# AC servo motor for machine-tool feed and indexing drives

**Who needs it, and why**
- Builders of grinders and machining centres fit it to feed screws and indexers.
- Space behind their axes is short, and they want no homing run after a power cut.

**Ratings**
- 3.5 N m at 2,000 rpm; 10.5 N m peak; 3,000 rpm maximum.
- Three-phase amplifier, 200 V class.
- Absolute position: 17 bits a turn, with turns counted. 5 V supply, RS-422, back-up battery in the cabinet.
- Exchangeable without the customer setting the commutation angle.
- Cogging at most 2% of rated torque.

**Must fit**
- 180 mm square flange; pilot 114.3 h7, 3 mm high; four 13.5 mm holes on a 200 mm circle.
- Plain shaft end, 19 h6, 45 mm long, for a clamping coupling.
- Existing cables to MIL-DTL-5015: power 24-11, feedback 18-1, both leaving on one side.
- At most 200 mm behind the mounting face, and 160 mm from the axis to the connector tips. Elsewhere, nothing outside the flange's square.
- At most 9 kg.

**Duty and environment**
- 400 N across the shaft, 30 mm from the face, and 150 N along it, either way.
- 20,000 hours of bearing life at these loads and 2,000 rpm.
- Coolant spray: IP65 with cables connected.
- 40 °C ambient, with no air or coolant supply.
- Over-temperature signal for the amplifier's 24 V alarm input.
- Insulation and earthing to IEC 60034-1.

**Service**
- Must come off a stuck seat without hammering.
- Position sensor replaceable without opening the drive end.

**Business**
- 3,000 a year.
- Price about $900; factory cost at most $450.
- We machine, grind, press, wind, paint and test in house. Suppliers cover castings of every kind, forgings, extrusions, mouldings, sintered and sheet parts, rubber, heat treatment and electronics.

## Design

Heights run along the axis from the motor's rear end; the mounting face is at 180.

## What the duty asks

Rated power is 3.5 × 209.4 = 733 W. The shaft load sits at height 210, and the bearings' middles at 164 and 70. The front bearing therefore carries 400 × 140 / 94 = 596 N, and the rear one 196 N.

## Torque in a short body

**1. A wide, flat motor.** The stator has a 90 mm bore and a 30 mm stack. A slimmer 65 mm bore would cut inertia, but at the same shear in the gap it needs 30 × (90/65)² = 58 mm of stack. With the same ends, the body would be 208 mm long, over the limit of 200. The flange already takes up the width.

**2. Eighteen slots and eight poles.** Twelve slots allow simple coils round single teeth, but cog only 24 times a turn. Eighteen slots cog 72 times, in smaller steps. The 36° magnets span close to seven of those 5° periods. I estimate 0.03 N m of cogging, still to be tested.

**3. Winding.** Eighteen coils of 28 turns lie in two layers; six in series make a phase.
- The estimated 0.855 N m per ampere gives 4.1 A rated and 12.3 A peak.
- At 3,000 rpm the winding induces 0.855 × 314 / √3 = 155 V between lines, under the 200 V supply.
- The 1.15 mm wire carries 4.1 / 1.04 = 3.9 A/mm².
- A phase has about 31 m of this wire, or 0.74 Ω at 130 °C, so copper loss is 3 × 4.1² × 0.74 = 37 W.

**4. Half-millimetre sheet.** Sixty sheets of M400-50A make the stack. Thinner 0.35 mm sheet would lose less, but needs 86 pieces. At 133 Hz rated, the cost target decides for 0.5 mm.

**5. Magnets on a solid core.** The C45 core is turned, which saves a second lamination die. At 3,000 rpm a 21 g magnet pulls with 0.021 × 0.0425 × 314² = 88 N on about 770 mm² of bond, or 0.11 MPa. A glass band backs up the bond. Magnet to iron is 0.8 mm; over the band, 0.55 mm is clear.

## An aluminium frame that stays tight when hot

**6. Three castings.** The front housing carries flange, stator and front bearing in one piece. An extruded barrel with a separate front plate would add a machined, sealed joint there. The rear bracket carries the other bearing, and a cover closes the sensor's room. Short M6 screws hold each joint.

All three are A356, poured in steel dies. At 3,000 a year these cost less than pressure-casting tools of this size. The small power box is pressure die-cast in A380.

**7. Fins, no fan.** A fan would add length and draw coolant mist. Fins stand on the three large castings, and the housing's are cut back to stay inside the flange's square.

**8. Stator shrunk in.** Its outside is 0.2 mm over the 158 mm seat. At 220 °C the housing grows 158 × 21.4e-6 × 200 = 0.68 mm, so the stack drops in. About 0.08 mm of grip remains in a 100 °C frame, which keeps the heat path closed. The estimated hold is 300 N m.

**9. Steel bearing liners.** Bare aluminium wears and grows away from a bearing. Shrunk-in C45 liners are bored to size in place. The front liner goes in after the stator, while the hub is hot; fitted earlier, it would come loose.

## Shaft and bearings

**10. Front bearing fixed, rear floating.** When both warm by 80 K, the aluminium frame outgrows the shaft by 0.07 mm over the 94 mm span. A 6204 locates the rotor both ways. A 6203 slides at the rear under a 70 N wave washer.

With an outward pull the 6204 carries 150 + 70 = 220 N along and 596 N across, equivalent to 0.56 × 596 + 2 × 220 = 774 N. Its usual 12.7 kN rating gives (12,700/774)³ × 10⁶ / (60 × 2,000) = 37,000 hours.

**11. C45 shaft.** Bending is worst at the 19.4 mm relief beside the front bearing: 17,400 / 717 = 24 MPa. Peak torque adds 8 MPa of shear at the 19 mm circlip groove. That groove governs in fatigue: its bending is 400 × 39 / 673 = 23 MPa, and a notch factor of 4 on both gives about 110 MPa together. C45 bears about 250 MPa in rotating bending. The core is pressed on over a key, which sets its angle.

## Coolant outside, leads inside

**12. Seals.** A lip seal faces the machine from a screwed cap, which also clamps the front bearing. O-rings close the three spigots. Flat gaskets lie under the box and both receptacles.

**13. A box for the power connector.** Straight on the bracket, its solder cups would end 1.4 mm from the winding socket, with no room for leads. The box gives that room, and puts the tip 144 mm from the axis.

**14. Leads.** The stator's leads end in a keyed plug with enough loop for the bracket to come 60 mm off. The earth lead passes no plug. It runs from contact B to its own screw in the bracket; bare machined feet earth the box. A thermal switch on the winding uses contacts A and C.

## Absolute position, set at the factory

**15. A bought optical head.** Developing our own would not fit the cost target at this volume. The head has its own small bearings, so a rigid mount would make them fight the shaft's run-out. A stainless leaf spring holds it against turning and yields sideways: an estimated 120 N/mm, or 6 N at 0.05 mm.

**16. Zero.** Pin, dowel, key and flat bring the zero close. Slots in the leaf allow 6° each way for the final setting.

## Making it

- Large castings: gravity die cast, turned, milled or drilled, painted. Mounting face, pilot, front bearing seat and rear spigot bore are finished with the stator in, because shrinking distorts them.
- Laminations: progressive die; the bonded stack is ground outside.
- Slot insulation: die-cut polyester film, folded.
- Shaft: turned, milled, hardened under the seal, ground.
- Core, liners, bearing cap: turned from bar.
- Gaskets: die-cut nitrile. Leaf: laser-cut. Line board: made and fitted with its parts by the electronics supplier.
- Bought: bearings, seals, magnets, sensor head, connectors, small hardware.

## Putting it together

1. Bond, wind, tape and varnish the stator.
2. Press the core on the shaft; bond, band and magnetise the magnets; balance; press on the rear bearing.
3. Heat the housing, then fit stator and front liner. Finish-machine when cold.
4. Wire the bracket, box and power receptacle on the bench.
5. Fit the front bearing, rotor, circlip, cap and lip seal.
6. Plug in the winding, then close the bracket over its dowel.
7. Fit the sensor head and board. Lock the rotor on a pole with direct current, turn the head to zero and tighten it.
8. Plug in and close the cover. Test, then apply the nameplate.

## Check against the brief

- **Rated and peak torque, 3,000 rpm, on 200 V:** to be tested; current and voltage are estimates.
- **Cogging:** to be tested; estimate 0.03 N m against 0.07.
- **17 bits, turns counted, 5 V, RS-422:** met by the bought head and line board.
- **Exchangeable:** to be tested on each motor.
- **Flange, pilot, holes, shaft end, connectors:** met.
- **Length:** met, 180 mm. **Connector reach:** met, 144 mm. **Flange's square:** met.
- **Mass:** met, about 8 kg.
- **Shaft loads:** met, about 110 MPa at the circlip groove, notch included, against 250 MPa.
- **Bearing life:** fatigue life met, 37,000 hours calculated at the front; the rear carries less. Grease life in a hot frame is to be tested, and isn't shown: ordinary grease lasts only about 10,000 hours at 100 °C. The bearing order must name a high-temperature grease, its life worked out at the measured bearing temperature.
- **IP65:** to be tested.
- **40 °C without supply:** to be tested. **Alarm signal:** met; the switch opens at 130 °C. It sits on one phase's coil, so heating of the other two at standstill is to be tested; if either passes class F's 155 °C before the switch opens, each phase needs its own, in series.
- **Insulation and earthing:** to be tested on each motor.
- **Stuck seat:** met, two M8 jacking holes.
- **Sensor replacement:** met, from the rear; the zero must then be set again.
- **3,000 a year:** met by the chosen tooling.
- **Cost:** not costed; parts and labour must be added up against the $450 before release. The gravity dies, 0.5 mm sheet, solid core and bought head serve it.

Trade-offs I accept: a burnt winding means replacing housing and stator together, since the heat that frees one loosens the front liner. The battery line runs through the feedback plug, so unplugging it loses the turn count.

design.py (build123d, millimetres) builds the pieces and their assembly, and ends with product, the parts list, where each made piece names the folder of its shop programs. Its other words: bodies: what moves as one, the first standing still; joins: how the copies of a body hold; joints: a tree, each at 0 in the pose drawn; flexible: thin and springy; cables: drawn only; order: each copy with the way it comes from, and how far; show: about six seconds of the product at work; in_place: wound, tied or threaded where it sits; yearly: how many are made in a year; spec: the ratings, loads, sizes and flows of such a product; drives: what moves each axis. Part 1 of 3:

FILE: design.py
"""AC servo motor with a 180 mm flange and an absolute sensor: 3.5 N m, 2,000 rpm, 200 V class.

It stands on its sensor cover with the shaft up, the nameplate to -y and both receptacles to +x.
The three large castings, the shaft and the encoder are drawn at their heights in the motor.
"""
import functools
import math

from build123d import *


# ---- heights of the joints and faces
COVER_JOINT_Z = 48
BRACKET_JOINT_Z = 100
FACE_Z = 180
SHAFT_END_Z = 225

# ---- used throughout
QUARTERS = (0, 90, 180, 270)
STOCK, BOX_STOCK = 1.2, 0.6  # left where they are machined: on the three poured castings, and on the die-cast box
PAD_STOCK = 1.8  # on the two side faces, at the top of their draft
CAST_FILLET, CAST_EDGE = 1.5, 1
LEAD_IN = 0.5
SEAL_LEAD_IN, RING_LEAD_IN = (0.5, 1.5), (1, 2)  # across and along: where the lip seal or the stator slides in, and where an O-ring does
RELIEF_W, RELIEF_DEPTH = 2, 0.3  # at the shoulders of ground seats
SPIGOT_PLAY, COVER_PLAY, PILOT_PLAY = 0.03, 0.1, 0.03  # H7/h6 at the bracket, which carries a bearing; H8/f7 at the cover; h7 on the pilot and on the keeper
PITCH = {3: 0.5, 4: 0.7, 6: 1, 8: 1.25}
CLEARANCE = {3: 3.4, 4: 4.5, 6: 6.6}
CAP_HEAD = {3: (5.5, 2.5), 4: (7, 3), 6: (10, 5)}  # ISO 4762: head diameter and key
LOCK_WASHER_T = 0.9
SQUEEZE = 0.15  # of the flat gaskets' thickness

# ---- flange: the 180 mm servo face, pilot 114.3 h7, four holes 13.5 on a 200 circle
FLANGE, FLANGE_CUT, FLANGE_T, FLANGE_DRAFT = 180, 17.5, 8.5, 2
CORNER_T = 13
CORNER_PAD = (-21.5, 14)  # its sides, from the diagonal
MOUNT_R, MOUNT_D, MOUNT_ANGLE = 100, 13.5, 45
JACK_ANGLES, JACK_M = (-54, 126), 8
PILOT_D, PILOT_H, PILOT_WALL = 114.3, 3, 5
RECESS_Z, FRONT_WALL_Z = 179.5, 175  # the front wall lies between them

# ---- front housing
HOUSING_R, HOUSING_DRAFT = 84.7, 0.6
FIN_ANGLES = (-22.5, -13.5, -4.5, 4.5, 13.5, 22.5, 31.5)  # from the middle of each side
HOUSING_FIN_R, HOUSING_FIN_T = 96, (5.2, 4.4)
HOUSING_FIN_LIMIT = 89  # the fins stay inside the flange's square
LABEL_SIDE, LABEL_PAD_W, LABEL_PAD_Y = 270, 50, 86.3
BOLT_M, BOLT_R, BOLT_ANGLE, BOLT_RIB_W = 6, 89, -34, 14.5
BOLT_LENGTH, BOLT_TAP = 25, 16
PLATE_W, PLATE_H, PLATE_T, PLATE_Z = 32, 50, 0.5, 135.5
CORE_DRAFT = 1.2
SPIGOT_D, SPIGOT_H, SPIGOT_BORE_Z = 159, 7, 114
FRONT_HUB_R, FRONT_HUB_Z, FRONT_HUB_HOLE = 31.5, 152, 42
GUSSET_R, GUSSET_T, GUSSET_H = 45, 3.5, 10

# ---- rear bracket
RIM_R, RIM_T = 85, 8
EAR_R, EAR_W, EAR_T = 95.5, 14, 11
BRACKET_R, BRACKET_DRAFT, BRACKET_STEP = 75.5, 0.75, 0.3
BRACKET_FIN_R, BRACKET_FIN_T, BRACKET_FIN_Z = 84.6, (3.9, 3.4), 50
BRACKET_PAD_W, BRACKET_PAD_Y = 28, 76.5
COVER_BOLT_R, COVER_BOLT_ANGLE, COVER_RIB_W = 78, 45, 14
COVER_BOLT_LENGTH, COVER_BOLT_TAP = 25, 18.5
POWER_PAD_W, POWER_PAD_X, POWER_Z = 49, 90, 71.5
SPIGOT_INSIDE_R, BRACKET_INSIDE_R, BRACKET_SHOULDER_Z = 75.5, 71.8, 95
BULKHEAD_Z = (55.5, 59.5)  # underside and top
REAR_HUB_R, REAR_SHAFT_HOLE = 27.5, 19
WEB_ANGLES, WEB_T, WEB_H = range(30, 360, 60), 3.5, 8
EARTH_R, EARTH_ANGLE, EARTH_Z, EARTH_BOSS_D, EARTH_HEADING = 45, 30, 71, 11, 110
EARTH_M, EARTH_LENGTH, EARTH_TAP = 4, 8, 8.5
POCKET_W, POCKET_X, POCKET_BOSS_D = 39, 75.5, 9  # behind the power box
WINDOW_W, WINDOW_CORNER, WINDOW_WALL = 14.4, 3, 5  # in the pocket's floor, for the winding's socket
EARTH_HOLE_D, EARTH_HOLE_AT = 4, (11.5, 11.5)  # beside it: the earth lead passes no plug, and may touch the metal that it earths

# ---- sensor cover
COVER_FLANGE_R, COVER_FLANGE_T = 76, 8.5
COVER_EAR_R, COVER_EAR_W = 85.5, 15
COVER_R, COVER_DRAFT, COVER_EDGE = 57.5, 0.8, 0.7
COVER_FIN_R, COVER_FIN_T, COVER_FIN_Z, COVER_FIN_PITCH = 64, 3, 6, 13
COVER_FINS = {90: (-1, 0, 1, 2), 180: (-2.5, -1.5, 1.5, 2.5), 270: (-2, -1, 0, 1)}  # side: pitches from its middle
FOOT_ANGLES, FOOT_R, FOOT_W = (60, 180, 300), 65, (13, 9.5)
CHEEK = ((42, 39), (55.5, 32), (55.5, 28), (42, 28))  # a rib at each side of the block
BLOCK_W, BLOCK_X, SIGNAL_Z = 38, 78.5, 18
COVER_SPIGOT_D, COVER_SPIGOT_H = 140, 6
COVER_WALL, COVER_SHELF_Z, SIGNAL_HOLE = 3.5, 43.5, 27

# ---- O-rings on the three spigots, each stretched 2% in its groove: bore, cord, and the groove's depth and width
BRACKET_RING = (153, 2, 1.55, 2.7)
COVER_RING = (135, 1.5, 1.15, 2)
KEEPER_RING = (49.5, 1.5, 1.15, 2)

# ---- at both joints: a hollow dowel round one bolt, so that they close one way only, and two notches for a lever
DOWEL_D, DOWEL_L, DOWEL_WALL, DOWEL_SIDE = 8, 10, 0.75, 90  # ISO 13337; half of it is driven into the tapped side
DOWEL_HOLE, DOWEL_ROOM = 8.2, 5.5  # in the ear
PRY_ANGLES, PRY_W, PRY_DEPTH, PRY_LAND = (-21, 159), 8, 2, 1.5

# ---- power box and gaskets
BOX_W, BOX_L, BOX_CORNER, BOX_DRAFT = 48, 27, 4.5, 3
BOX_INSIDE, BOX_BOSS_D, BOX_FLOOR, BOX_FOOT_D = 40.5, 6, 2, 7.8
BOX_M, BOX_SCREW_R, BOX_SCREW_LENGTH, BOX_TAP = 4, 14.5, 12, 9
BOX_CORE, BOX_LEAD, BOX_SEAT = (5, 15), (2.5, 6), (8, 0.3)  # diameter and depth
BOX_GASKET_T, SHELL_GASKET_T = 3, 1
GROMMET_HOLE, GROMMET_BORE, GROMMET_OD, GROMMET_LIP = 16, 12, 21, 2
BOX_FOOT_H = BOX_GASKET_T * (1 - SQUEEZE)
BOX_X = POWER_PAD_X + BOX_FOOT_H
POWER_X = BOX_X + BOX_L + SHELL_GASKET_T * (1 - SQUEEZE)
SIGNAL_X = BLOCK_X + SHELL_GASKET_T * (1 - SQUEEZE)

# ---- receptacles to MIL-DTL-5015: sealed MS3102 shells 24-11 (1 1/2-18 UNEF) and 18-1 (1 1/8-18 UNEF)
POWER_SHELL = dict(flange=44.5, holes=34.9, hole_d=3.7, thread=38.1, front=20.6, bore=32.5, rear=35)
SIGNAL_SHELL = dict(flange=35, holes=27, hole_d=3.2, thread=28.6, front=19, bore=23.5, rear=25.4)
SHELL_FLANGE_T, SHELL_CORNER, SHELL_THREAD_PITCH, SHELL_THREAD_L = 3.2, 3.5, 25.4 / 18, 16
SHELL_REAR_L, INSERT_FRONT, PIN_FRONT, CUP_L = 6, 8, 19, 4
SHELL_M, SHELL_SCREW_LENGTH, SHELL_TAP = 3, 10, 7.5
EARTH_CONTACT, STRAP_W, STRAP_T = "B", 4, 0.5  # its maker straps this contact to the shell
POWER_PIN_D, SIGNAL_PIN_D = 2.4, 1.6
POWER_PINS = {name: (7.5 * (k % 3 - 1), 7.5 * (1 - k // 3)) for k, name in enumerate("ABCDEFGHI")}
SIGNAL_PINS = dict(zip("ABCDEFGHIJ", [(-4.8, 4.2), (-7.2, 0), (-4.8, -4.2), (-2.4, 0), (2.4, 0), (4.8, -4.2), (7.2, 0), (4.8, 4.2), (0, 4.2), (0, -4.2)]))

# ---- the winding's plug and its socket in the bracket: two rows of three ways
WAY_PITCH, COUPLER, COUPLER_NOSE = 4.2, (13.8, 10), (12.2, 8.4, 9)  # across and high; the nose's length
COUPLER_BACK, COUPLER_MOUTH, COUPLER_GRIP = 4, 19, 10  # the socket, behind and before its panel; the plug, before the socket
COUPLER_FLANGE, COUPLER_FLANGE_T, LATCH_W, LATCH_T, BARB = 17, 1.5, 4, 0.9, 0.6

# ---- stator: 18 slots, two layers, each coil spans two slots
STATOR_D, STATOR_BORE = 158, 90
STATOR_GRIP = 0.2  # it goes into a housing at 220 C; 0.08 is left in a frame at 100 C, which carries the heat out and 300 N m
STACK_Z, SHEETS, SHEET_T = 118, 60, 0.5
STACK_L = SHEETS * SHEET_T
STACK_TOP, STACK_MID = STACK_Z + STACK_L, STACK_Z + STACK_L / 2
SLOTS = 18
SLOT_PITCH = 360 / SLOTS
TOOTH_W, SLOT_MOUTH, SLOT_X = 8, 3, (46.5, 68)
PIN_R, PIN_ANGLE, PIN_D, PIN_L, PIN_WALL, PIN_DEPTH = 77, 50, 3, 24, 0.6, 10  # ISO 8752; it clocks the stack by a notch behind a tooth
NOTCH_W, LUG_R, LUG_W = 3.4, 72, 9
LINER_T, LINER_L = 0.25, 35
CAP_T, CAP_LAP = 0.35, 4  # wedge and layer strip are channels, whose legs lap inside the liner
LAYER_X = 58  # the strip's back, between the two layers, which may belong to different phases
TAPE_T = 0.2  # round each end turn, from inside the liner
END_TURN_T, END_TURN_START, END_TURN_RISE, END_TURN_H = 6, 5.5, 9.5, 20
FIRST_SLOT = 9  # of the first coil: the leads leave opposite the power box
NOSE_H = 8
TAIL_R, TAIL_D, TAIL_L = (52, 62), 1.6, 3
PHASES = {"U": ((17, -1), (4, -1), (6, 1), (8, -1), (13, -1), (15, 1)),  # coil and sense, from the line to the star
          "V": ((0, 1), (2, -1), (7, -1), (9, 1), (11, -1), (16, -1)),
          "W": ((1, -1), (3, 1), (5, -1), (10, -1), (12, 1), (14, -1))}
THERMAL_SIZE, THERMAL_COIL = (4.5, 8, 15), 2  # over its insulating cap

# ---- rotor: 8 poles
POLES, MAGNET_D, MAGNET_T, BAND_T = 8, 88.4, 3.5, 0.25
MAGNET_ARC = 36  # with its fringes, seven periods of the 5 degree cogging, which falls under 1% of the rated torque
CORE_D = MAGNET_D - 2 * MAGNET_T
CORE_RIM_D, CORE_COLLAR, CORE_LUG = 84, 2, 3  # a collar at one end stops the magnets, and lugs at the other space them
CORE_L = STACK_L + CORE_COLLAR
CORE_TOP = STACK_Z + CORE_L
MAGNET_PLAY, SEAT_RELIEF, SEAT_CORNER, SEAT_DEPTH = 0.05, 0.1, 1.5, 3.4  # between the lugs
CORE_HOLE_R, CORE_HOLE_D = 26, 17
CORE_SEAT_D, CORE_GRIP, CORE_SEAT_Z = 22, 0.03, 125  # the key is 6 mm into its way before the seat grips
KEY_W, KEY_L, KEY_SINK, KEY_RISE, KEY_PLAY = 6, 28, 3.5, 2.8, 0.03  # DIN 6885 A; it clocks the poles to the encoder's flat
PUTTY_T, PUTTY_L, PUTTY_SINK = 2, 3, 1  # as drawn, it makes up for the room in the keyway

# ---- shaft, bearings and seal
SHAFT_D = 19  # h6, for a clamping coupling
COLLAR_D, SHANK_D, NECK_D, STUB_D = 26, 21.9, 15, 9
STUB_Z = (35, 49)
FLAT_X, FLAT_L, FLAT_PLAY = 4, 11, 0.02  # on the stub, in line with the key
JOURNAL_GRIP = 0.005  # k5
CENTRE_D, CENTRE_CONE, CENTRE_DEPTH = 2.5, 5.3, 5.5  # DIN 332 A
FRONT_BEARING, FRONT_BEARING_Z = (20, 47, 14, 28.6), 157  # 6204: bore, outside, width, inner ring
REAR_BEARING, REAR_BEARING_Z = (17, 40, 12, 24.4), 64  # 6203
BALL_SHARE = 0.29  # a ball's diameter, of outside less bore
FRONT_SLEEVE_D, REAR_SLEEVE_D, SLEEVE_GRIP, SLEEVE_LIP = 53, 46, 0.07, 3
SLEEVE_PLAY = 0.01  # H6, bored after the sleeve is shrunk in
FRONT_SLEEVE_Z, REAR_HUB_Z = (154.5, 170.5), 77
GUARD_D, GUARD_BORE, GUARD_Z = 45, 40.4, 107  # the rear sleeve runs on as a tube, which leads the bearing in and keeps the leads off the shaft
CIRCLIP_Z = FRONT_BEARING_Z + FRONT_BEARING[2]
CIRCLIP_T, CIRCLIP_GROOVE, CIRCLIP_SLOT, JOURNAL_END_Z = 1.2, 19, 1.3, 174.5  # DIN 471
WAVE_OD, WAVE_ID, WAVE_T, WAVE_H = 39.6, 33.2, 0.5, 1.9
SEAL_OD, SEAL_W, SEAL_Z = 35, 7, 175.5
KEEPER_D, KEEPER_R, KEEPER_ANGLE, KEEPER_HOLE, KEEPER_WALL_Z = 77, 32, 45, 24, 173.5
KEEPER_SEAT_D, KEEPER_SEAT_Z, KEEPER_BOSS_D, KEEPER_BOSS_Z = 79, 178.5, 11, 164  # in the housing
KEEPER_M, KEEPER_SCREW_LENGTH, KEEPER_TAP, KEEPER_SINK_D = 4, 12, 9, 9  # ISO 10642
KEEPER_NIP = 0.3  # its flange stands so far off the housing: the screws clamp the outer ring, even one that is 0.12 narrow
KEEPER_TOP = FACE_Z + PILOT_H

# ---- sensor head, its leaf spring and its board
LEAF_T, LEAF_TAB_W, LEAF_INNER_R, LEAF_OUTER_R = 0.5, 9, 24, 48
LEAF_W, LEAF_CORNER, LEAF_WINDOW, LEAF_BAR, LEAF_SLIT = 84, 8, (52, 62), 1.5, 6
LEAF_INNER_ANGLES, LEAF_OUTER_ANGLES = (90, 270), (0, 180)
LEAF_TRIM = 6  # degrees each way in the outer slots; pin, dowel, key and flat bring the zero within 2
LEAF_Z = COVER_JOINT_Z - LEAF_T
SMALL_M, SMALL_LENGTH, SMALL_TAP, LEAF_BOSS_D = 3, 6, 7, 9
SENSOR_D, SENSOR_Z, SENSOR_HUB_Z, SENSOR_PAD_H = 60, 25, 31, 1
SENSOR_M, SENSOR_SCREW_LENGTH, SENSOR_TAP = 4, 12, 10
POST_R, POST_ANGLE, POST_D, POST_H = 24, 45, 6, 5
BOARD_D, BOARD_HOLE, BOARD_T, BOARD_SCREW_HOLE = 66, 9, 1.6, 3.2
BOARD_Z = SENSOR_Z - POST_H
PLUG_PITCH, SOCKET_Y, SOCKET_DEPTH, SOCKET_H, SOCKET_WALL = 2, 30, 6, 5.5, 0.6  # JST PH, side entry
PLUG_DEPTH, PLUG_PROUD = 4.5, 2.5
LINE_WAYS, HEAD_WAYS = 8, 5

# ---- wires, over their insulation
POWER_WIRE, JUMPER, SIGNAL_WIRE = 2.2, 1.6, 1.1
THERMAL_WIRE = 2.2  # 600 V wire in a glass and silicone sleeve
JUMPER_Z = {"U": 88, "V": 85.5, "W": 83}

ON_FLOOR = (Align.CENTER, Align.CENTER, Align.MIN)
HANGING = (Align.CENTER, Align.CENTER, Align.MAX)


# ---------------------------------------------------------------- sketching aids
def tan(angle):
    return math.tan(math.radians(angle))


def polar(r, angle, *z):
    return (r * math.cos(math.radians(angle)), r * math.sin(math.radians(angle)), *z)


def around(r, first, *z):
    """Four places on a circle."""
    return [polar(r, first + side, *z) for side in QUARTERS]


def square(pitch):
    return [(x * pitch / 2, y * pitch / 2) for x, y in ((1, 1), (-1, 1), (-1, -1), (1, -1))]


def facing_down(x, y, z):
    return Location((x, y, z), (180, 0, 0))


def facing_right(x, z):
    """The plane of a receptacle: its x is the motor's y, and its y the motor's z."""
    return Plane.YZ.offset(x).shift_origin((x, 0, z))


def outline(*corners):
    """A face through corners (x, y), or (x, y, radius) where they are rounded."""
    points = [c[:2] for c in corners]
    area = sum(a[0] * b[1] - b[0] * a[1] for a, b in zip(points, points[1:] + points[:1]))
    with BuildSketch(mode=Mode.PRIVATE) as shape:
        Polygon(*(points if area > 0 else points[::-1]), align=None)
        for x, y, radius in (c for c in corners if len(c) == 3):
            fillet(shape.vertices().sort_by_distance((x, y, 0))[0], radius)
    return shape.sketch


def profile(*corners):
    """Half a section (radius, z), to be revolved about z."""
    return Plane.XZ * outline(*corners)


@functools.cache
def rib(root, tip, widths, corner):
    """A rib along +x, seen from its end: its widths at root and tip, with round corners at the tip."""
    a, b = widths[0] / 2, widths[1] / 2
    return outline((root, -a), (tip, -b, corner), (tip, b, corner), (root, a))


def rib_roots(sketch, radius):
    """The corners at which ribs leave a barrel."""
    return sketch.vertices().filter_by(lambda v: abs(math.hypot(v.X, v.Y) - radius) < 0.01 and v.X < radius - 0.001)


def root_blend(r, z):
    """The section of the radius between a barrel and the flange above it."""
    r, z = r - 0.1, z + 0.05
    return profile((r - 1, z + 1), (r + 3, z + 1), (r + 3, z), (r, z, 2), (r, z - 3), (r - 1, z - 3))


def drill_depth(m, tap):
    return tap + 3 * PITCH[m]


@functools.cache
def tapped_hole(m, tap):
    """A blind tapped hole, down from z = 0, with the tap drill's point."""
    core, deep = (m - PITCH[m]) / 2, drill_depth(m, tap)
    with BuildPart(mode=Mode.PRIVATE) as hole:
        revolve(profile((0, 0), (m / 2, 0), (m / 2, -tap), (core, -tap), (core, -deep), (0, -deep - core * tan(20))), Axis.Z)
    return hole.part


def ring_groove(spigot_d, joint_z, spigot_h, ring):
    """The floor's radius and the two flanks of an O-ring's groove, in the middle of its spigot."""
    middle = joint_z + spigot_h / 2
    return spigot_d / 2 - ring[2], middle - ring[3] / 2, middle + ring[3] / 2


def spigot_line(d, play, joint_z, h, ring):
    """A spigot's outline (radius, z) from its root up, with groove and lead-in."""
    r, (floor, low, high) = (d - play) / 2, ring_groove(d, joint_z, h, ring)
    return [(r, joint_z), (r, low), (floor, low), (floor, high), (r, high), (r, joint_z + h - LEAD_IN), (r - LEAD_IN, joint_z + h)]


def ring_mouth(d, z, way):
    """The lead-in (radius, z) of a bore that an O-ring enters at z, going way."""
    return [(d / 2 + RING_LEAD_IN[0], z), (d / 2, z + way * RING_LEAD_IN[1])]


def pry_notches(spigot_d):
    with BuildSketch(mode=Mode.PRIVATE) as notches:
        with PolarLocations(spigot_d / 2 + PRY_LAND + PRY_W, len(PRY_ANGLES), PRY_ANGLES[0]):
            SlotOverall(2 * PRY_W, PRY_W)
    return notches.sketch


BRACKET_DOWEL = polar(BOLT_R, BOLT_ANGLE + DOWEL_SIDE, BRACKET_JOINT_Z)
COVER_DOWEL = polar(COVER_BOLT_R, COVER_BOLT_ANGLE + DOWEL_SIDE, COVER_JOINT_Z)


# ---------------------------------------------------------------- front housing
@functools.cache
def housing_casting():
    top, bottom, under = FACE_Z + STOCK, BRACKET_JOINT_Z - STOCK, FACE_Z - FLANGE_T
    pilot_r, pilot_top, shoulder = PILOT_D / 2 + STOCK, FACE_Z + PILOT_H + STOCK, FRONT_SLEEVE_Z[0] + STOCK
    with BuildPart() as casting:
        with BuildSketch(Plane.XY.offset(top)) as flange:
            Rectangle(FLANGE, FLANGE)
            chamfer(flange.vertices(), FLANGE_CUT)
            fillet(flange.vertices(), CAST_FILLET)
        extrude(amount=-CORNER_T - STOCK, taper=FLANGE_DRAFT)
        with BuildSketch(Plane.XY.offset(FACE_Z - CORNER_T)):  # the flange is thinner between its corner pads
            Rectangle(FLANGE + 20, FLANGE + 20)
            with PolarLocations(0, 4, MOUNT_ANGLE), Locations((0, CORNER_PAD[0])):
                Rectangle(FLANGE, CORNER_PAD[1] - CORNER_PAD[0], align=Align.MIN, mode=Mode.SUBTRACT)
        extrude(amount=CORNER_T - FLANGE_T, taper=5, mode=Mode.SUBTRACT)

        with BuildSketch(Plane.XY.offset(under)) as barrel:  # with fins, screw ribs and label pad
            Circle(HOUSING_R)
            for side in QUARTERS:
                for angle in FIN_ANGLES:
                    if side != LABEL_SIDE or abs(angle) > 20:
                        tip = min(HOUSING_FIN_R, HOUSING_FIN_LIMIT / math.cos(math.radians(angle)))
                        add(rib(HOUSING_R - 2, tip, HOUSING_FIN_T, CAST_FILLET), rotation=side + angle)
                add(rib(HOUSING_R - 2, HOUSING_FIN_R, (BOLT_RIB_W, BOLT_RIB_W), 2), rotation=side + BOLT_ANGLE)
            add(rib(HOUSING_R - 8, LABEL_PAD_Y, (LABEL_PAD_W, LABEL_PAD_W), CAST_FILLET), rotation=LABEL_SIDE)
            fillet(rib_roots(barrel, HOUSING_R), 1)
        extrude(amount=bottom - under, taper=HOUSING_DRAFT)
        revolve(root_blend(HOUSING_R, under), Axis.Z)

        # pilot and recess
        revolve(profile((0, top - 1), (pilot_r + 3, top - 1), (pilot_r + 3, top - 0.05), (pilot_r + 0.2, top - 0.05, CAST_FILLET), (pilot_r, pilot_top), (0, pilot_top)), Axis.Z)
        recess_r = PILOT_D / 2 - PILOT_WALL
        # the stator's room, and the bearing hub, which is open to the front
        mouth, hub_bore, hole = SPIGOT_D / 2 - STOCK, FRONT_SLEEVE_D / 2 - STOCK, FRONT_HUB_HOLE / 2 - STOCK
        revolve(profile((0, bottom), (mouth, bottom), (mouth - (FRONT_WALL_Z - bottom) * tan(CORE_DRAFT), FRONT_WALL_Z, 2.5),
                        (FRONT_HUB_R, FRONT_WALL_Z, 2), (FRONT_HUB_R - 0.8, FRONT_HUB_Z, CAST_EDGE), (hole - 0.3, FRONT_HUB_Z), (hole, shoulder), (hub_bore - 0.8, shoulder, 0.8),
                        (hub_bore, RECESS_Z), (recess_r - 0.4, RECESS_Z, 1), (recess_r, pilot_top), (0, pilot_top)), Axis.Z, mode=Mode.SUBTRACT)
        with BuildSketch(Plane.XY.offset(FRONT_WALL_Z + 1)):  # bosses for the keeper's screws
            with Locations(*around(KEEPER_R, KEEPER_ANGLE)):
                Circle(KEEPER_BOSS_D / 2)
        extrude(amount=KEEPER_BOSS_Z - FRONT_WALL_Z - 1, taper=2.5)
        with BuildSketch(Plane.XY.offset(FRONT_WALL_Z)):  # gussets between them
            for side in QUARTERS:
                add(rib(FRONT_HUB_R - 3, GUSSET_R, (GUSSET_T, GUSSET_T), 1.5), rotation=side)
        extrude(amount=-GUSSET_H, taper=3)
        with BuildSketch(Plane.XY.offset(FRONT_WALL_Z)):  # a lug for the stator's pin
            add(rib(-STATOR_D / 2 - 2, -LUG_R, (LUG_W, LUG_W), 3.5), rotation=PIN_ANGLE + 180)
        extrude(amount=STACK_TOP - STOCK - FRONT_WALL_Z, taper=2)
        with BuildSketch(Plane.XY.offset(FACE_Z - CORNER_T)):  # the mounting holes are cored small
            with Locations(*around(MOUNT_R, MOUNT_ANGLE)):
                Circle(MOUNT_D / 2 - STOCK)
        extrude(amount=CORNER_T + STOCK, taper=3, mode=Mode.SUBTRACT)
    return casting.part


def housing_front_line():
    """What the lathe leaves at the shaft's end (radius, z): face and pilot, which are finished with the stator in, then the keeper's recess and the sleeve's seat."""
    pilot, top, hole = (PILOT_D - PILOT_PLAY) / 2, FACE_Z + PILOT_H, FRONT_HUB_HOLE / 2
    return ([(pilot, FACE_Z), (pilot, top - LEAD_IN), (pilot - LEAD_IN, top)],
            [(KEEPER_SEAT_D / 2, top), (KEEPER_SEAT_D / 2, KEEPER_SEAT_Z), *ring_mouth(FRONT_SLEEVE_D, KEEPER_SEAT_Z, -1),
             (FRONT_SLEEVE_D / 2, FRONT_SLEEVE_Z[0]), (hole, FRONT_SLEEVE_Z[0]), (hole, FRONT_HUB_Z - 1)])


def housing_rear_line():
    """What the lathe leaves at the open end (radius, z): the spigot's bore, which is finished with the stator in, and the stator's seat."""
    spigot, stator = SPIGOT_D / 2, STATOR_D / 2
    return [*ring_mouth(SPIGOT_D, BRACKET_JOINT_Z, 1), (spigot, SPIGOT_BORE_Z), (stator, SPIGOT_BORE_Z + SEAL_LEAD_IN[1]), (stator, STACK_TOP), (LUG_R - 1, STACK_TOP)]


def make_front_housing():
    (face, hub), far = housing_front_line(), FLANGE
    with BuildPart() as housing:
        add(housing_casting())
        revolve(profile((0, FACE_Z + 10), (far, FACE_Z + 10), (far, FACE_Z), *face, *hub, *housing_rear_line()[::-1],
                        (far, BRACKET_JOINT_Z), (far, BRACKET_JOINT_Z - 10), (0, BRACKET_JOINT_Z - 10)), Axis.Z, mode=Mode.SUBTRACT)
        with Locations(*around(MOUNT_R, MOUNT_ANGLE, FACE_Z)):
            Hole(MOUNT_D / 2, CORNER_T)
        with Locations(*[polar(MOUNT_R, angle, FACE_Z) for angle in JACK_ANGLES]):  # tapped, to jack the motor off its seat
            Hole(JACK_M / 2, CORNER_T)
        with Locations(*around(KEEPER_R, KEEPER_ANGLE, KEEPER_SEAT_Z)):
            add(tapped_hole(KEEPER_M, KEEPER_TAP), mode=Mode.SUBTRACT)
        with Locations(*[facing_down(*p) for p in around(BOLT_R, BOLT_ANGLE, BRACKET_JOINT_Z)]):
            add(tapped_hole(BOLT_M, BOLT_TAP), mode=Mode.SUBTRACT)
        with Locations(BRACKET_DOWEL):
            Hole(DOWEL_D / 2, DOWEL_L / 2)
        with Locations(polar(PIN_R, PIN_ANGLE, STACK_TOP)):
            Cylinder(PIN_D / 2, PIN_DEPTH, align=ON_FLOOR, mode=Mode.SUBTRACT)
    return housing.part


def make_nameplate():
    with BuildPart() as plate:
        with BuildSketch():
            RectangleRounded(PLATE_W, PLATE_H, 1.5)
        extrude(amount=PLATE_T)
    return plate.part


# ---------------------------------------------------------------- rear bracket
@functools.cache
def bracket_pocket():
    """What the slide forms in the power pad: a pocket between four bosses, and a lead for the socket's window.."""
    mouth = POWER_PAD_X + 2
    with BuildPart(mode=Mode.PRIVATE) as pocket:
        with BuildSketch(facing_right(mouth, POWER_Z)) as clover:
            Rectangle(POCKET_W, POCKET_W)
            with PolarLocations(BOX_SCREW_R + POCKET_W / 2, 4):
                SlotCenterToCenter(POCKET_W, POCKET_BOSS_D, mode=Mode.SUBTRACT)
            fillet(clover.vertices().filter_by(lambda v: max(abs(v.X), abs(v.Y)) > POCKET_W / 2 - 0.01), 3)
        extrude(amount=POCKET_X - mouth, taper=2.5)
        with BuildSketch(facing_right(POCKET_X, POWER_Z)):
            Circle(WINDOW_W / 2 - STOCK)
        extrude(amount=-8, taper=5)
    return pocket.part


@functools.cache
def bracket_casting():
    top, bottom = BRACKET_JOINT_Z + STOCK, COVER_JOINT_Z - STOCK
    spigot_r, spigot_top, hub_top = SPIGOT_D / 2 + STOCK, BRACKET_JOINT_Z + SPIGOT_H + STOCK, REAR_HUB_Z + STOCK
    under, floor = BULKHEAD_Z
    with BuildPart() as casting:
        with BuildSketch(Plane.XY.offset(top)) as barrel:  # with the ribs for the cover's screws and the power pad
            Circle(BRACKET_R - BRACKET_STEP)
            for side in QUARTERS:
                add(rib(BRACKET_R - 3, BRACKET_FIN_R, (COVER_RIB_W, COVER_RIB_W), 2), rotation=side + COVER_BOLT_ANGLE)
            add(rib(BRACKET_R - 8, POWER_PAD_X + PAD_STOCK, (POWER_PAD_W, POWER_PAD_W), CAST_FILLET))
            fillet(rib_roots(barrel, BRACKET_R - BRACKET_STEP), 2)
        extrude(amount=bottom - top, taper=BRACKET_DRAFT)
        with BuildSketch(Plane.XY.offset(top)) as fins:
            Circle(BRACKET_R)
            for side in QUARTERS:
                for angle in FIN_ANGLES:
                    if abs(angle) > {0: 25, LABEL_SIDE: 10}.get(side, 0):
                        add(rib(BRACKET_R - 2, BRACKET_FIN_R, BRACKET_FIN_T, 1.1), rotation=side + angle)
            add(rib(BRACKET_R - 8, BRACKET_PAD_Y, (BRACKET_PAD_W, BRACKET_PAD_W), 1), rotation=LABEL_SIDE)
            fillet(rib_roots(fins, BRACKET_R), 0.8)
        extrude(amount=BRACKET_FIN_Z - top, taper=BRACKET_DRAFT)
        with BuildSketch(Plane.XY.offset(top)) as rim:  # it blends into the ears
            Circle(RIM_R)
            for side in QUARTERS:
                add(rib(RIM_R - 3, EAR_R - 3, (EAR_W - 0.2, EAR_W - 0.2), CAST_FILLET), rotation=side + BOLT_ANGLE)
            fillet(rib_roots(rim, RIM_R), 2)
        extrude(amount=-RIM_T - STOCK, taper=1.7)
        revolve(root_blend(BRACKET_R - (RIM_T + STOCK) * tan(BRACKET_DRAFT), BRACKET_JOINT_Z - RIM_T), Axis.Z)
        with BuildSketch(Plane.XY.offset(top)):
            for side in QUARTERS:
                add(rib(BRACKET_R - 3, EAR_R, (EAR_W, EAR_W), CAST_FILLET), rotation=side + BOLT_ANGLE)
        extrude(amount=-EAR_T - STOCK, taper=1.5)

        # spigot, the end turns' room, the bearing hub and the cover's recess
        revolve(profile((0, top), (spigot_r + 0.2, top), (spigot_r - 0.1, spigot_top), (0, spigot_top)), Axis.Z)
        hub_bore, hole, mouth = REAR_SLEEVE_D / 2 - STOCK, REAR_SHAFT_HOLE / 2 - STOCK, COVER_SPIGOT_D / 2 - STOCK
        revolve(profile((0, spigot_top), (SPIGOT_INSIDE_R, spigot_top), (SPIGOT_INSIDE_R - 0.6, BRACKET_SHOULDER_Z + 2, 2), (BRACKET_INSIDE_R, BRACKET_SHOULDER_Z, 2),
                        (BRACKET_INSIDE_R - 1, floor, 2), (REAR_HUB_R, floor, 2), (REAR_HUB_R - 0.8, hub_top), (hub_bore, hub_top), (hub_bore - 0.7, floor + STOCK, 0.8),
                        (hole, floor + STOCK), (hole - 0.4, under), (mouth - 0.5, under, 0.8), (mouth, bottom), (0, bottom)), Axis.Z, mode=Mode.SUBTRACT)
        with BuildSketch(Plane.XY.offset(floor)):  # webs from hub to wall
            for angle in WEB_ANGLES:
                add(rib(REAR_HUB_R - 3, BRACKET_INSIDE_R + 1.5, (WEB_T, WEB_T), 1), rotation=angle)
        extrude(amount=WEB_H, taper=3.5)
        with BuildSketch(Plane.XY.offset(floor)):  # earth boss
            with Locations(polar(EARTH_R, EARTH_ANGLE)):
                Circle(EARTH_BOSS_D / 2)
        extrude(amount=EARTH_Z + STOCK - floor, taper=3)
        with BuildSketch(Plane.XY.offset(under)):  # bosses for the leaf spring
            with Locations(*[polar(LEAF_OUTER_R, angle) for angle in LEAF_OUTER_ANGLES]):
                Circle(LEAF_BOSS_D / 2)
        extrude(amount=bottom - under, taper=3.5)
        add(bracket_pocket(), mode=Mode.SUBTRACT)
    return casting.part


def bracket_hub_line():
    """What the lathe leaves in the hub (radius, z)."""
    sleeve, floor = REAR_SLEEVE_D / 2, BULKHEAD_Z[1]
    return [(sleeve + LEAD_IN, REAR_HUB_Z), (sleeve, REAR_HUB_Z - LEAD_IN), (sleeve, floor), (REAR_SHAFT_HOLE / 2, floor)]


def bracket_recess_line():
    """The bore for the cover's spigot (radius, z)."""
    bore, end = COVER_SPIGOT_D / 2, COVER_JOINT_Z + COVER_SPIGOT_H + LEAD_IN
    return [*ring_mouth(COVER_SPIGOT_D, COVER_JOINT_Z, 1), (bore, end), (bore - 3, end)]


def make_rear_bracket():
    far, top, recess = FLANGE, BRACKET_JOINT_Z + SPIGOT_H, bracket_recess_line()
    with BuildPart() as bracket:
        add(bracket_casting())
        revolve(profile((0, top + 5), (far, top + 5), (far, BRACKET_JOINT_Z), *spigot_line(SPIGOT_D, SPIGOT_PLAY, BRACKET_JOINT_Z, SPIGOT_H, BRACKET_RING),
                        (REAR_HUB_R + 1, top), (REAR_HUB_R + 1, REAR_HUB_Z), *bracket_hub_line(), (REAR_SHAFT_HOLE / 2, COVER_JOINT_Z),
                        (recess[-1][0], COVER_JOINT_Z), *recess[::-1], (far, COVER_JOINT_Z), (far, COVER_JOINT_Z - 5), (0, COVER_JOINT_Z - 5)), Axis.Z, mode=Mode.SUBTRACT)
        split(bisect_by=Plane.YZ.offset(POWER_PAD_X), keep=Keep.BOTTOM)
        with Locations(polar(EARTH_R, EARTH_ANGLE, EARTH_Z)):
            Cylinder(EARTH_BOSS_D / 2, 2 * STOCK, align=ON_FLOOR, mode=Mode.SUBTRACT)
            add(tapped_hole(EARTH_M, EARTH_TAP), mode=Mode.SUBTRACT)
        with Locations(*around(BOLT_R, BOLT_ANGLE, BRACKET_JOINT_Z)):
            Hole(CLEARANCE[BOLT_M] / 2, EAR_T)
        with Locations(*[facing_down(*p) for p in around(COVER_BOLT_R, COVER_BOLT_ANGLE, COVER_JOINT_Z)]):
            add(tapped_hole(BOLT_M, COVER_BOLT_TAP), mode=Mode.SUBTRACT)
        with Locations(*[facing_down(*polar(LEAF_OUTER_R, angle, COVER_JOINT_Z)) for angle in LEAF_OUTER_ANGLES]):
            add(tapped_hole(SMALL_M, SMALL_TAP), mode=Mode.SUBTRACT)
        with Locations(BRACKET_DOWEL):
            Hole(DOWEL_HOLE / 2, DOWEL_ROOM)
        with Locations(COVER_DOWEL):
            Hole(DOWEL_D / 2, DOWEL_L / 2)
        extrude(Plane.XY.offset(BRACKET_JOINT_Z) * pry_notches(SPIGOT_D), amount=-PRY_DEPTH, mode=Mode.SUBTRACT)
        with BuildSketch(facing_right(POCKET_X, POWER_Z)):
            RectangleRounded(WINDOW_W, WINDOW_W, WINDOW_CORNER)
            with Locations(EARTH_HOLE_AT):
                Circle(EARTH_HOLE_D / 2)
        extrude(amount=-WINDOW_WALL - 1, mode=Mode.SUBTRACT)
        with Locations(facing_right(POWER_PAD_X, POWER_Z)), Locations(*around(BOX_SCREW_R, 0)):
            add(tapped_hole(BOX_M, BOX_TAP), mode=Mode.SUBTRACT)
    return bracket.part


# ---------------------------------------------------------------- sensor cover
@functools.cache
def cover_passage():
    """What the slide forms in the block: the way for the receptacle's back and its wires.."""
    with BuildPart(mode=Mode.PRIVATE) as passage:
        with BuildSketch(facing_right(BLOCK_X + 2, SIGNAL_Z)):
            Circle(SIGNAL_HOLE / 2)
        extrude(amount=COVER_R - BLOCK_X - 12, taper=2)
    return passage.part


@functools.cache
def cover_casting():
    top, under = COVER_JOINT_Z + STOCK, COVER_JOINT_Z - COVER_FLANGE_T
    spigot_r, spigot_top = COVER_SPIGOT_D / 2 + STOCK, COVER_JOINT_Z + COVER_SPIGOT_H + STOCK
    with BuildPart() as casting:
        with BuildSketch(Plane.XY.offset(top)) as barrel:  # with three feet, the block and its cheeks
            Circle(COVER_R)
            for angle in FOOT_ANGLES:
                add(rib(COVER_R - 2, FOOT_R, FOOT_W, 2), rotation=angle)
            for side in (1, -1):
                add(outline(*[(x, side * y, 1.6) if x > CHEEK[0][0] else (x, side * y) for x, y in CHEEK]))
            add(rib(COVER_R - 8, BLOCK_X + PAD_STOCK, (BLOCK_W, BLOCK_W), 2))
            fillet(rib_roots(barrel, COVER_R), CAST_FILLET)
        extrude(amount=-top, taper=COVER_DRAFT)
        fillet(casting.faces().sort_by(Axis.Z)[0].edges(), COVER_EDGE)
        with BuildSketch(Plane.XY.offset(under)):  # fins, parallel on each side
            for side, places in COVER_FINS.items():
                for y in (k * COVER_FIN_PITCH for k in places):
                    tip = math.sqrt(COVER_FIN_R**2 - y**2)
                    add(Pos(0, y) * rib(tip - 11, tip, (COVER_FIN_T, COVER_FIN_T), 1.2), rotation=side)
        extrude(amount=COVER_FIN_Z - under, taper=0.85)
        with BuildSketch(Plane.XY.offset(top)) as flange:
            Circle(COVER_FLANGE_R)
            for side in QUARTERS:
                add(rib(COVER_FLANGE_R - 3, COVER_EAR_R, (COVER_EAR_W, COVER_EAR_W), CAST_FILLET), rotation=side + COVER_BOLT_ANGLE)
            fillet(rib_roots(flange, COVER_FLANGE_R), CAST_FILLET)
        plate = extrude(amount=under - top, taper=FLANGE_DRAFT, mode=Mode.PRIVATE)
        add(plate.fillet(CAST_EDGE, plate.faces().sort_by(Axis.Z)[0].edges()))
        revolve(root_blend(COVER_R - (top - under) * tan(COVER_DRAFT), under), Axis.Z)

        # spigot and the sensor's room
        revolve(profile((0, top), (spigot_r + 0.2, top), (spigot_r - 0.1, spigot_top), (0, spigot_top)), Axis.Z)
        lip, inside = COVER_SPIGOT_D / 2 - COVER_WALL, COVER_R - COVER_WALL
        revolve(profile((0, spigot_top), (lip, spigot_top), (lip - 0.6, COVER_SHELF_Z, 2), (inside, COVER_SHELF_Z, 2), (inside - 1.1, COVER_WALL, 1.5), (0, COVER_WALL)),
                Axis.Z, mode=Mode.SUBTRACT)
        add(cover_passage(), mode=Mode.SUBTRACT)
    return casting.part


def make_sensor_cover():
    far, top = FLANGE, COVER_JOINT_Z + COVER_SPIGOT_H
    with BuildPart() as cover:
        add(cover_casting())
        revolve(profile((0, top + 5), (far, top + 5), (far, COVER_JOINT_Z), *spigot_line(COVER_SPIGOT_D, COVER_PLAY, COVER_JOINT_Z, COVER_SPIGOT_H, COVER_RING), (0, top)),
                Axis.Z, mode=Mode.SUBTRACT)
        split(bisect_by=Plane.YZ.offset(BLOCK_X), keep=Keep.BOTTOM)
        with Locations(*around(COVER_BOLT_R, COVER_BOLT_ANGLE, COVER_JOINT_Z)):
            Hole(CLEARANCE[BOLT_M] / 2, COVER_FLANGE_T)
        with Locations(COVER_DOWEL):
            Hole(DOWEL_HOLE / 2, DOWEL_ROOM)
        extrude(Plane.XY.offset(COVER_JOINT_Z) * pry_notches(COVER_SPIGOT_D), amount=-PRY_DEPTH, mode=Mode.SUBTRACT)
        with Locations(facing_right(BLOCK_X, SIGNAL_Z)), Locations(*square(SIGNAL_SHELL["holes"])):
            add(tapped_hole(SHELL_M, SHELL_TAP), mode=Mode.SUBTRACT)
    return cover.part


# ---------------------------------------------------------------- power box, gaskets and receptacles
@functools.cache
def box_casting():
    with BuildPart() as casting:
        with BuildSketch():
            RectangleRounded(BOX_W, BOX_W, BOX_CORNER)
        extrude(amount=BOX_L + BOX_STOCK, taper=BOX_DRAFT)
        with BuildSketch():  # four feet locate the gasket and limit its squeeze
            with Locations(*around(BOX_SCREW_R, 0)):
                Circle(BOX_FOOT_D / 2)
        extrude(amount=-BOX_FOOT_H - BOX_STOCK, taper=4)
        with BuildSketch(Plane.XY.offset(BOX_L + BOX_STOCK)) as room:  # with a boss in each corner for the receptacle's screws
            Rectangle(BOX_INSIDE, BOX_INSIDE)
            with Locations(*square(POWER_SHELL["holes"] + BOX_BOSS_D)):
                RectangleRounded(2 * BOX_BOSS_D, 2 * BOX_BOSS_D, BOX_BOSS_D / 2, mode=Mode.SUBTRACT)
            fillet(room.vertices().filter_by(lambda v: max(abs(v.X), abs(v.Y)) > BOX_INSIDE / 2 - 0.01), 2.2)
        extrude(amount=BOX_FLOOR - BOX_L - BOX_STOCK, taper=2, mode=Mode.SUBTRACT)
        fillet(casting.edges().filter_by_position(Axis.Z, BOX_FLOOR - 0.01, BOX_FLOOR + 0.01), 0.8)
        for z, way, (d, depth) in ((0, 1, BOX_CORE), (BOX_L + BOX_STOCK, -1, BOX_LEAD)):  # the bosses are cored from both ends
            with BuildSketch(Plane.XY.offset(z)):
                with Locations(*square(POWER_SHELL["holes"])):
                    Circle(d / 2)
            extrude(amount=way * depth, taper=3, mode=Mode.SUBTRACT)
    return casting.part


def make_power_box():
    """The feet's soles and the screws' seats are machined and stay bare, like the bracket's pad: they earth the box."""
    with BuildPart() as box:
        add(box_casting())
        split(bisect_by=Plane.XY.offset(BOX_L), keep=Keep.BOTTOM)
        split(bisect_by=Plane.XY.offset(-BOX_FOOT_H), keep=Keep.TOP)
        Hole(GROMMET_HOLE / 2, BOX_FLOOR)
        with Locations(*around(BOX_SCREW_R, 0, BOX_FLOOR)):
            CounterBoreHole(CLEARANCE[BOX_M] / 2, BOX_SEAT[0] / 2, BOX_SEAT[1], BOX_FLOOR + BOX_FOOT_H)
        with Locations((0, 0, BOX_L)), Locations(*square(POWER_SHELL["holes"])):
            add(tapped_hole(SHELL_M, SHELL_TAP), mode=Mode.SUBTRACT)
    return box.part


BOX_GASKET_W, BOX_GASKET_OPENING, BOX_GASKET_CORNER = BOX_W - 0.5, 2 * BOX_SCREW_R + BOX_FOOT_D + 0.4, 3


def make_box_gasket():
    with BuildPart() as gasket:
        with BuildSketch():
            RectangleRounded(BOX_GASKET_W, BOX_GASKET_W, BOX_CORNER)
            RectangleRounded(BOX_GASKET_OPENING, BOX_GASKET_OPENING, BOX_GASKET_CORNER, mode=Mode.SUBTRACT)
        extrude(amount=BOX_GASKET_T)
    return gasket.part


POWER_GASKET = dict(side=POWER_SHELL["flange"], bore=POWER_SHELL["rear"] + 0.5, holes=POWER_SHELL["holes"])
SIGNAL_GASKET = dict(side=2 * SIGNAL_Z, bore=SIGNAL_SHELL["rear"] + 0.5, holes=SIGNAL_SHELL["holes"])


def shell_gasket(side, bore, holes):
    with BuildPart() as gasket:
        with BuildSketch():
            RectangleRounded(side, side, SHELL_CORNER)
            Circle(bore / 2, mode=Mode.SUBTRACT)
            with Locations(*square(holes)):
                Circle(CLEARANCE[SHELL_M] / 2, mode=Mode.SUBTRACT)
        extrude(amount=SHELL_GASKET_T)
    return gasket.part


def make_power_gasket():
    return shell_gasket(**POWER_GASKET)


def make_signal_gasket():
    return shell_gasket(**SIGNAL_GASKET)


def receptacle_shell(flange, holes, hole_d, thread, front, bore, rear):
    """The back of the flange lies on z = 0. The coupling thread is drawn as rings."""
    crest, root, tip = thread / 2, thread / 2 - 0.6 * SHELL_THREAD_PITCH, SHELL_FLANGE_T + front
    turns = [(r, tip - (k + share) * SHELL_THREAD_PITCH) for k in range(int(SHELL_THREAD_L / SHELL_THREAD_PITCH))
             for r, share in ((root, 0), (crest, 0.42), (crest, 0.58))]
    with BuildPart() as shell:
        with BuildSketch():
            RectangleRounded(flange, flange, SHELL_CORNER)
            Circle(bore / 2, mode=Mode.SUBTRACT)
            with Locations(*square(holes)):
                Circle(hole_d / 2, mode=Mode.SUBTRACT)
        extrude(amount=SHELL_FLANGE_T)
        revolve(profile((bore / 2, -SHELL_REAR_L), (bore / 2, tip - LEAD_IN), (bore / 2 + LEAD_IN, tip), *turns, (root, turns[-1][1] - 0.6), (root, 0),
                        (rear / 2, 0), (rear / 2, LEAD_IN - SHELL_REAR_L), (rear / 2 - LEAD_IN, -SHELL_REAR_L)), Axis.Z)
        with Locations((0, bore / 2, INSERT_FRONT)):  # the key that clocks the plug
            Box(3, 3, tip - 1 - INSERT_FRONT, align=ON_FLOOR)
    return shell.part


def receptacle_insert(bore, pins, pin_d):
    with BuildPart() as insert:
        with BuildSketch(Plane.XY.offset(-SHELL_REAR_L)):
            Circle(bore / 2)
            with Locations(*pins.values()):
                Circle(pin_d / 2, mode=Mode.SUBTRACT)
        extrude(amount=SHELL_REAR_L + INSERT_FRONT)
    return insert.part


def receptacle_pin(d):
    back = -SHELL_REAR_L
    with BuildPart() as pin:
        revolve(profile((0, back - 1), (d / 2 - 0.2, back - 1), (d / 2 - 0.2, back - CUP_L), (d / 2 + 0.4, back - CUP_L), (d / 2 + 0.4, back), (d / 2, back),
                        (d / 2, PIN_FRONT, 0.4 * d), (0, PIN_FRONT)), Axis.Z)
    return pin.part


def make_power_shell():
    return receptacle_shell(**POWER_SHELL)


def make_power_insert():
    return receptacle_insert(POWER_SHELL["bore"], POWER_PINS, POWER_PIN_D)


def make_power_contact():
    return receptacle_pin(POWER_PIN_D)


def make_earth_strap():
    """On the back of the power insert, from the earth contact's cup to the shell.."""
    cup, (x, y) = POWER_PIN_D / 2 + 0.4, POWER_PINS[EARTH_CONTACT]
    with BuildPart() as strap:
        with BuildSketch(Plane.XY.offset(-SHELL_REAR_L)):
            with Locations((x, y)):
                Circle(cup + 1)
                Rectangle(STRAP_W, POWER_SHELL["rear"] / 2 - LEAD_IN - y, align=(Align.CENTER, Align.MIN))
                Circle(cup, mode=Mode.SUBTRACT)
        extrude(amount=-STRAP_T)
    return strap.part


def make_signal_shell():
    return receptacle_shell(**SIGNAL_SHELL)


def make_signal_insert():
    return receptacle_insert(SIGNAL_SHELL["bore"], SIGNAL_PINS, SIGNAL_PIN_D)


def make_signal_contact():
    return receptacle_pin(SIGNAL_PIN_D)


def make_grommet():
    """The panel lies from z = 0 down.."""
    with BuildPart() as grommet:
        with Locations((0, 0, GROMMET_LIP / 2), (0, 0, -BOX_FLOOR - GROMMET_LIP / 2)):
            Cylinder(GROMMET_OD / 2, GROMMET_LIP)
        fillet(grommet.edges(), 0.4 * GROMMET_LIP)
        Cylinder(GROMMET_HOLE / 2, BOX_FLOOR, align=HANGING)
        Hole(GROMMET_BORE / 2)
        fillet(grommet.edges().filter_by(GeomType.CIRCLE).filter_by(lambda e: abs(e.radius - GROMMET_BORE / 2) < 0.01), 0.2 * GROMMET_LIP)
    return grommet.part


def coupler_nose():
    """One cut corner keys the plug."""
    with BuildSketch(mode=Mode.PRIVATE) as nose:
        Rectangle(*COUPLER_NOSE[:2])
        chamfer(nose.vertices().group_by(Axis.Y)[0].sort_by(Axis.X)[0], 1.5)
    return nose.sketch

def make_winding_socket():
    """Its flange bears on z = 0, and two barbed ears catch behind the wall.."""
    ear, top = WINDOW_W / 2, COUPLER[1] / 2
    with BuildPart() as socket:
        with BuildSketch(Plane.XY.offset(COUPLER_BACK)):
            Rectangle(*COUPLER)
        extrude(amount=-COUPLER_BACK - COUPLER_MOUTH)
        with BuildSketch():
            RectangleRounded(COUPLER_FLANGE, COUPLER_FLANGE, 2)
        extrude(amount=COUPLER_FLANGE_T)
        with BuildSketch(Plane.YZ):
            add(outline((ear - LATCH_T, 0), (ear, 0), (ear, -WINDOW_WALL), (ear + BARB, -WINDOW_WALL), (ear - 0.3, -WINDOW_WALL - 2.5), (ear - LATCH_T, -WINDOW_WALL - 2.5)))
            mirror(about=Plane.YZ)
            add(outline((top, 0.5 - COUPLER_MOUTH), (top + BARB + 0.2, 3 - COUPLER_MOUTH), (top, 3 - COUPLER_MOUTH)))  # the catch for the plug's latch
        extrude(amount=LATCH_W / 2, both=True)
        extrude(Plane.XY.offset(-COUPLER_MOUTH) * coupler_nose(), amount=COUPLER_NOSE[2], mode=Mode.SUBTRACT)
    return socket.part


def make_winding_plug():
    """It meets the socket's mouth at z = 0.."""
    top = COUPLER[1] / 2
    hook, arm = top + 0.2, top + BARB + 0.3
    with BuildPart() as plug:
        with BuildSketch():
            Rectangle(*COUPLER)
        extrude(amount=-COUPLER_GRIP)
        extrude(coupler_nose(), amount=COUPLER_NOSE[2])
        with BuildSketch(Plane.YZ):
            add(outline((top, -7), (arm + LATCH_T, -7), (arm + LATCH_T, 5.5), (arm, 5.5), (hook, 3.8), (hook, 3.1), (arm, 3.1), (arm, -5), (top, -5)))
        extrude(amount=LATCH_W / 2, both=True)
    return plug.part


# ---------------------------------------------------------------- stator
def slot_half(x, inset=0):
    """Half the width of the slot along +x, between teeth of even width."""
    return x * tan(SLOT_PITCH / 2) - (TOOTH_W / 2 + inset) / math.cos(math.radians(SLOT_PITCH / 2))


SLOT_SINE = math.sin(math.radians(SLOT_PITCH / 2))
SLOT_R = (SLOT_X[1] * SLOT_SINE - TOOTH_W / 2) / (1 + SLOT_SINE)  # the round bottom that touches both teeth
MOUTH_X, SHOULDER_R = STATOR_BORE / 2 - 1.5, 0.3
LINER_X = SLOT_X[0] + SHOULDER_R  # where the liner's legs begin


def slot_section(x0, inset=0):
    """The pear-shaped slot from x0 to its bottom, drawn in from the iron by inset."""
    r = SLOT_R - inset
    x1 = SLOT_X[1] - SLOT_R - r * SLOT_SINE
    with BuildSketch(mode=Mode.PRIVATE) as section:
        with BuildLine():
            sides = Polyline((x1, slot_half(x1, inset)), (x0, slot_half(x0, inset)), (x0, -slot_half(x0, inset)), (x1, -slot_half(x1, inset)))
            ThreePointArc(sides @ 1, (SLOT_X[1] - inset, 0), sides @ 0)
        make_face()
    return section.sketch


def make_lamination():
    with BuildSketch() as slot:
        add(slot_section(SLOT_X[0]))
        fillet(slot.vertices().group_by(Axis.X)[0], SHOULDER_R)
        with Locations((MOUTH_X, 0)):
            Rectangle(LINER_X - MOUTH_X, SLOT_MOUTH, align=(Align.MIN, Align.CENTER))
    with BuildPart() as lamination:
        with BuildSketch():
            Circle((STATOR_D + STATOR_GRIP) / 2)
            Circle(STATOR_BORE / 2, mode=Mode.SUBTRACT)
            with PolarLocations(0, SLOTS):
                add(slot.sketch, mode=Mode.SUBTRACT)
            with Locations(polar(PIN_R + NOTCH_W / 2, PIN_ANGLE)):
                SlotCenterToCenter(NOTCH_W, NOTCH_W, rotation=PIN_ANGLE, mode=Mode.SUBTRACT)
        extrude(amount=SHEET_T)
    return lamination.part


def make_slot_liner():
    with BuildPart() as liner:
        with BuildSketch():
            add(slot_section(LINER_X))
            add(slot_section(LINER_X - 1, LINER_T), mode=Mode.SUBTRACT)
        extrude(amount=LINER_L / 2, both=True)
    return liner.part


WEDGE_X, STRIP_X = (SLOT_X[0], SLOT_X[0] + CAP_LAP), (LAYER_X, LAYER_X - CAP_LAP)  # the back, and the legs' tips


def channel_line(back, tip):
    """The middle of the film, from the tip of one leg to that of the other."""
    back += math.copysign(CAP_T / 2, tip - back)
    return [(x, side * slot_half(x, LINER_T + CAP_T / 2)) for x, side in ((tip, -1), (back, -1), (back, 1), (tip, 1))]


def slot_channel(back, tip):
    with BuildPart() as channel:
        with BuildSketch():
            with BuildLine():
                FilletPolyline(*channel_line(back, tip), radius=1.5 * CAP_T)
            trace(line_width=CAP_T)
        extrude(amount=LINER_L / 2, both=True)
    return channel.part


def make_slot_wedge():
    return slot_channel(*WEDGE_X)


def make_layer_strip():
    return slot_channel(*STRIP_X)


COIL_END = STACK_L / 2 + END_TURN_H
COIL_X = (SLOT_X[0] + CAP_T, SLOT_X[1] - LINER_T)
INNER_LAYER, OUTER_LAYER = (COIL_X[0], LAYER_X - CAP_T, LINER_T + CAP_T), (LAYER_X, COIL_X[1], LINER_T)  # from, to, and off the teeth
COIL_SIDES = ((INNER_LAYER, 1), (OUTER_LAYER, -1))  # and the way to the nose


def layer_section(layer, less=0):
    """The room of one layer in the slot along +x, drawn in by less."""
    x0, x1, inset = layer
    if layer == OUTER_LAYER:
        return slot_section(x0 + less, inset + less)
    return outline(*[(x, side * slot_half(x, inset + less), 1 - less) for x, side in ((x0 + less, -1), (x1 - less, -1), (x1 - less, 1), (x0 + less, 1))])


@functools.cache
def end_turn(less):
    """A coil's front end, from the stack to its nose on +x: over the tape, or drawn in by less."""
    with BuildPart(mode=Mode.PRIVATE) as end:
        for layer, way in COIL_SIDES:
            x0, x1, inset = layer
            half, reach = slot_half(x0, inset) - 0.3 - less, (x0 + x1) / 2 * math.sin(math.radians(SLOT_PITCH))
            slope, start, foot = END_TURN_RISE / reach, STACK_L / 2 + END_TURN_START, LINER_L / 2 + 0.1 + less
            thick = (END_TURN_T / 2 - less) * math.hypot(1, slope)
            corners = [(-half, foot), (-half, start - half * slope + thick), (reach, start + END_TURN_RISE + thick), (reach, start + END_TURN_RISE - thick),
                       (half, start + half * slope - thick), (half, foot)]
            inside, outside = x0 + 0.5 + less, x1 - 0.3 - less
            with BuildPart(mode=Mode.PRIVATE) as side:
                extrude(Plane.YZ * outline(*[(way * u, z) for u, z in corners]), amount=STATOR_D / 2, dir=(1, 0, 0))
                revolve(profile((inside, 0), (outside, 0), (outside, 2 * COIL_END), (inside, 2 * COIL_END)), Axis.Z, mode=Mode.INTERSECT)
                extrude(Plane.XY.offset(STACK_L / 2) * layer_section(layer, less), amount=(LINER_L - STACK_L) / 2 + 0.8 - less, dir=(0, 0, 1))
            add(side.part, rotation=(0, 0, -way * SLOT_PITCH))
        with BuildSketch(Plane.XZ):
            with Locations((sum(COIL_X) / 2, COIL_END - NOSE_H / 2)):
                Rectangle(COIL_X[1] - COIL_X[0] - 2 * less, NOSE_H - 2 * less)
        extrude(amount=END_TURN_T / 2 - less, both=True)
    return end.part


def make_coil():
    """A lap coil of 28 turns, with its noses on +x and its two ends under the rear one; drawn as one bundle."""
    with BuildPart() as coil:
        add(end_turn(TAPE_T))
        mirror(about=Plane.XY)
        with BuildSketch():
            for layer, way in COIL_SIDES:
                add(layer_section(layer), rotation=-way * SLOT_PITCH)
        extrude(amount=STACK_L / 2, both=True)
        with Locations(*[(r, 0, TAPE_T - COIL_END) for r in TAIL_R]):
            Cylinder(TAIL_D / 2, TAIL_L + TAPE_T, align=HANGING)
    return coil.part


def make_front_tape():
    """It parts the phases wherever end turns touch or cross, and starts 2.5 mm inside the liner."""
    with BuildPart() as tape:
        add(end_turn(0))
        add(end_turn(TAPE_T), mode=Mode.SUBTRACT)
    return tape.part


def make_rear_tape():
    with BuildPart() as tape:
        mirror(make_front_tape(), about=Plane.XY)
        with Locations(*[(r, 0, -COIL_END) for r in TAIL_R]):
            Hole(TAIL_D / 2, 2 * TAPE_T)
    return tape.part


def spring_pin(d, length, wall):
    """As it sits in its hole, from z = 0 down, with its slot to -y."""
    with BuildPart() as pin:
        with Locations((0, 0, -length / 2)):
            Cylinder(d / 2, length)
            chamfer(pin.edges().filter_by(GeomType.CIRCLE), wall, 0.5 * wall)
            Cylinder(d / 2 - wall, length, mode=Mode.SUBTRACT)
        with Locations((0, -d / 2, -length / 2)):
            Box(0.12 * d, d, length, mode=Mode.SUBTRACT)
    return pin.part


def make_stator_pin():
    return spring_pin(PIN_D, PIN_L, PIN_WALL)


def make_joint_dowel():
    return spring_pin(DOWEL_D, DOWEL_L, DOWEL_WALL)


def make_thermal_switch():
    with BuildPart() as switch:
        with BuildSketch():
            RectangleRounded(*THERMAL_SIZE[:2], 1, align=(Align.MIN, Align.CENTER))
        extrude(amount=THERMAL_SIZE[2])
    return switch.part
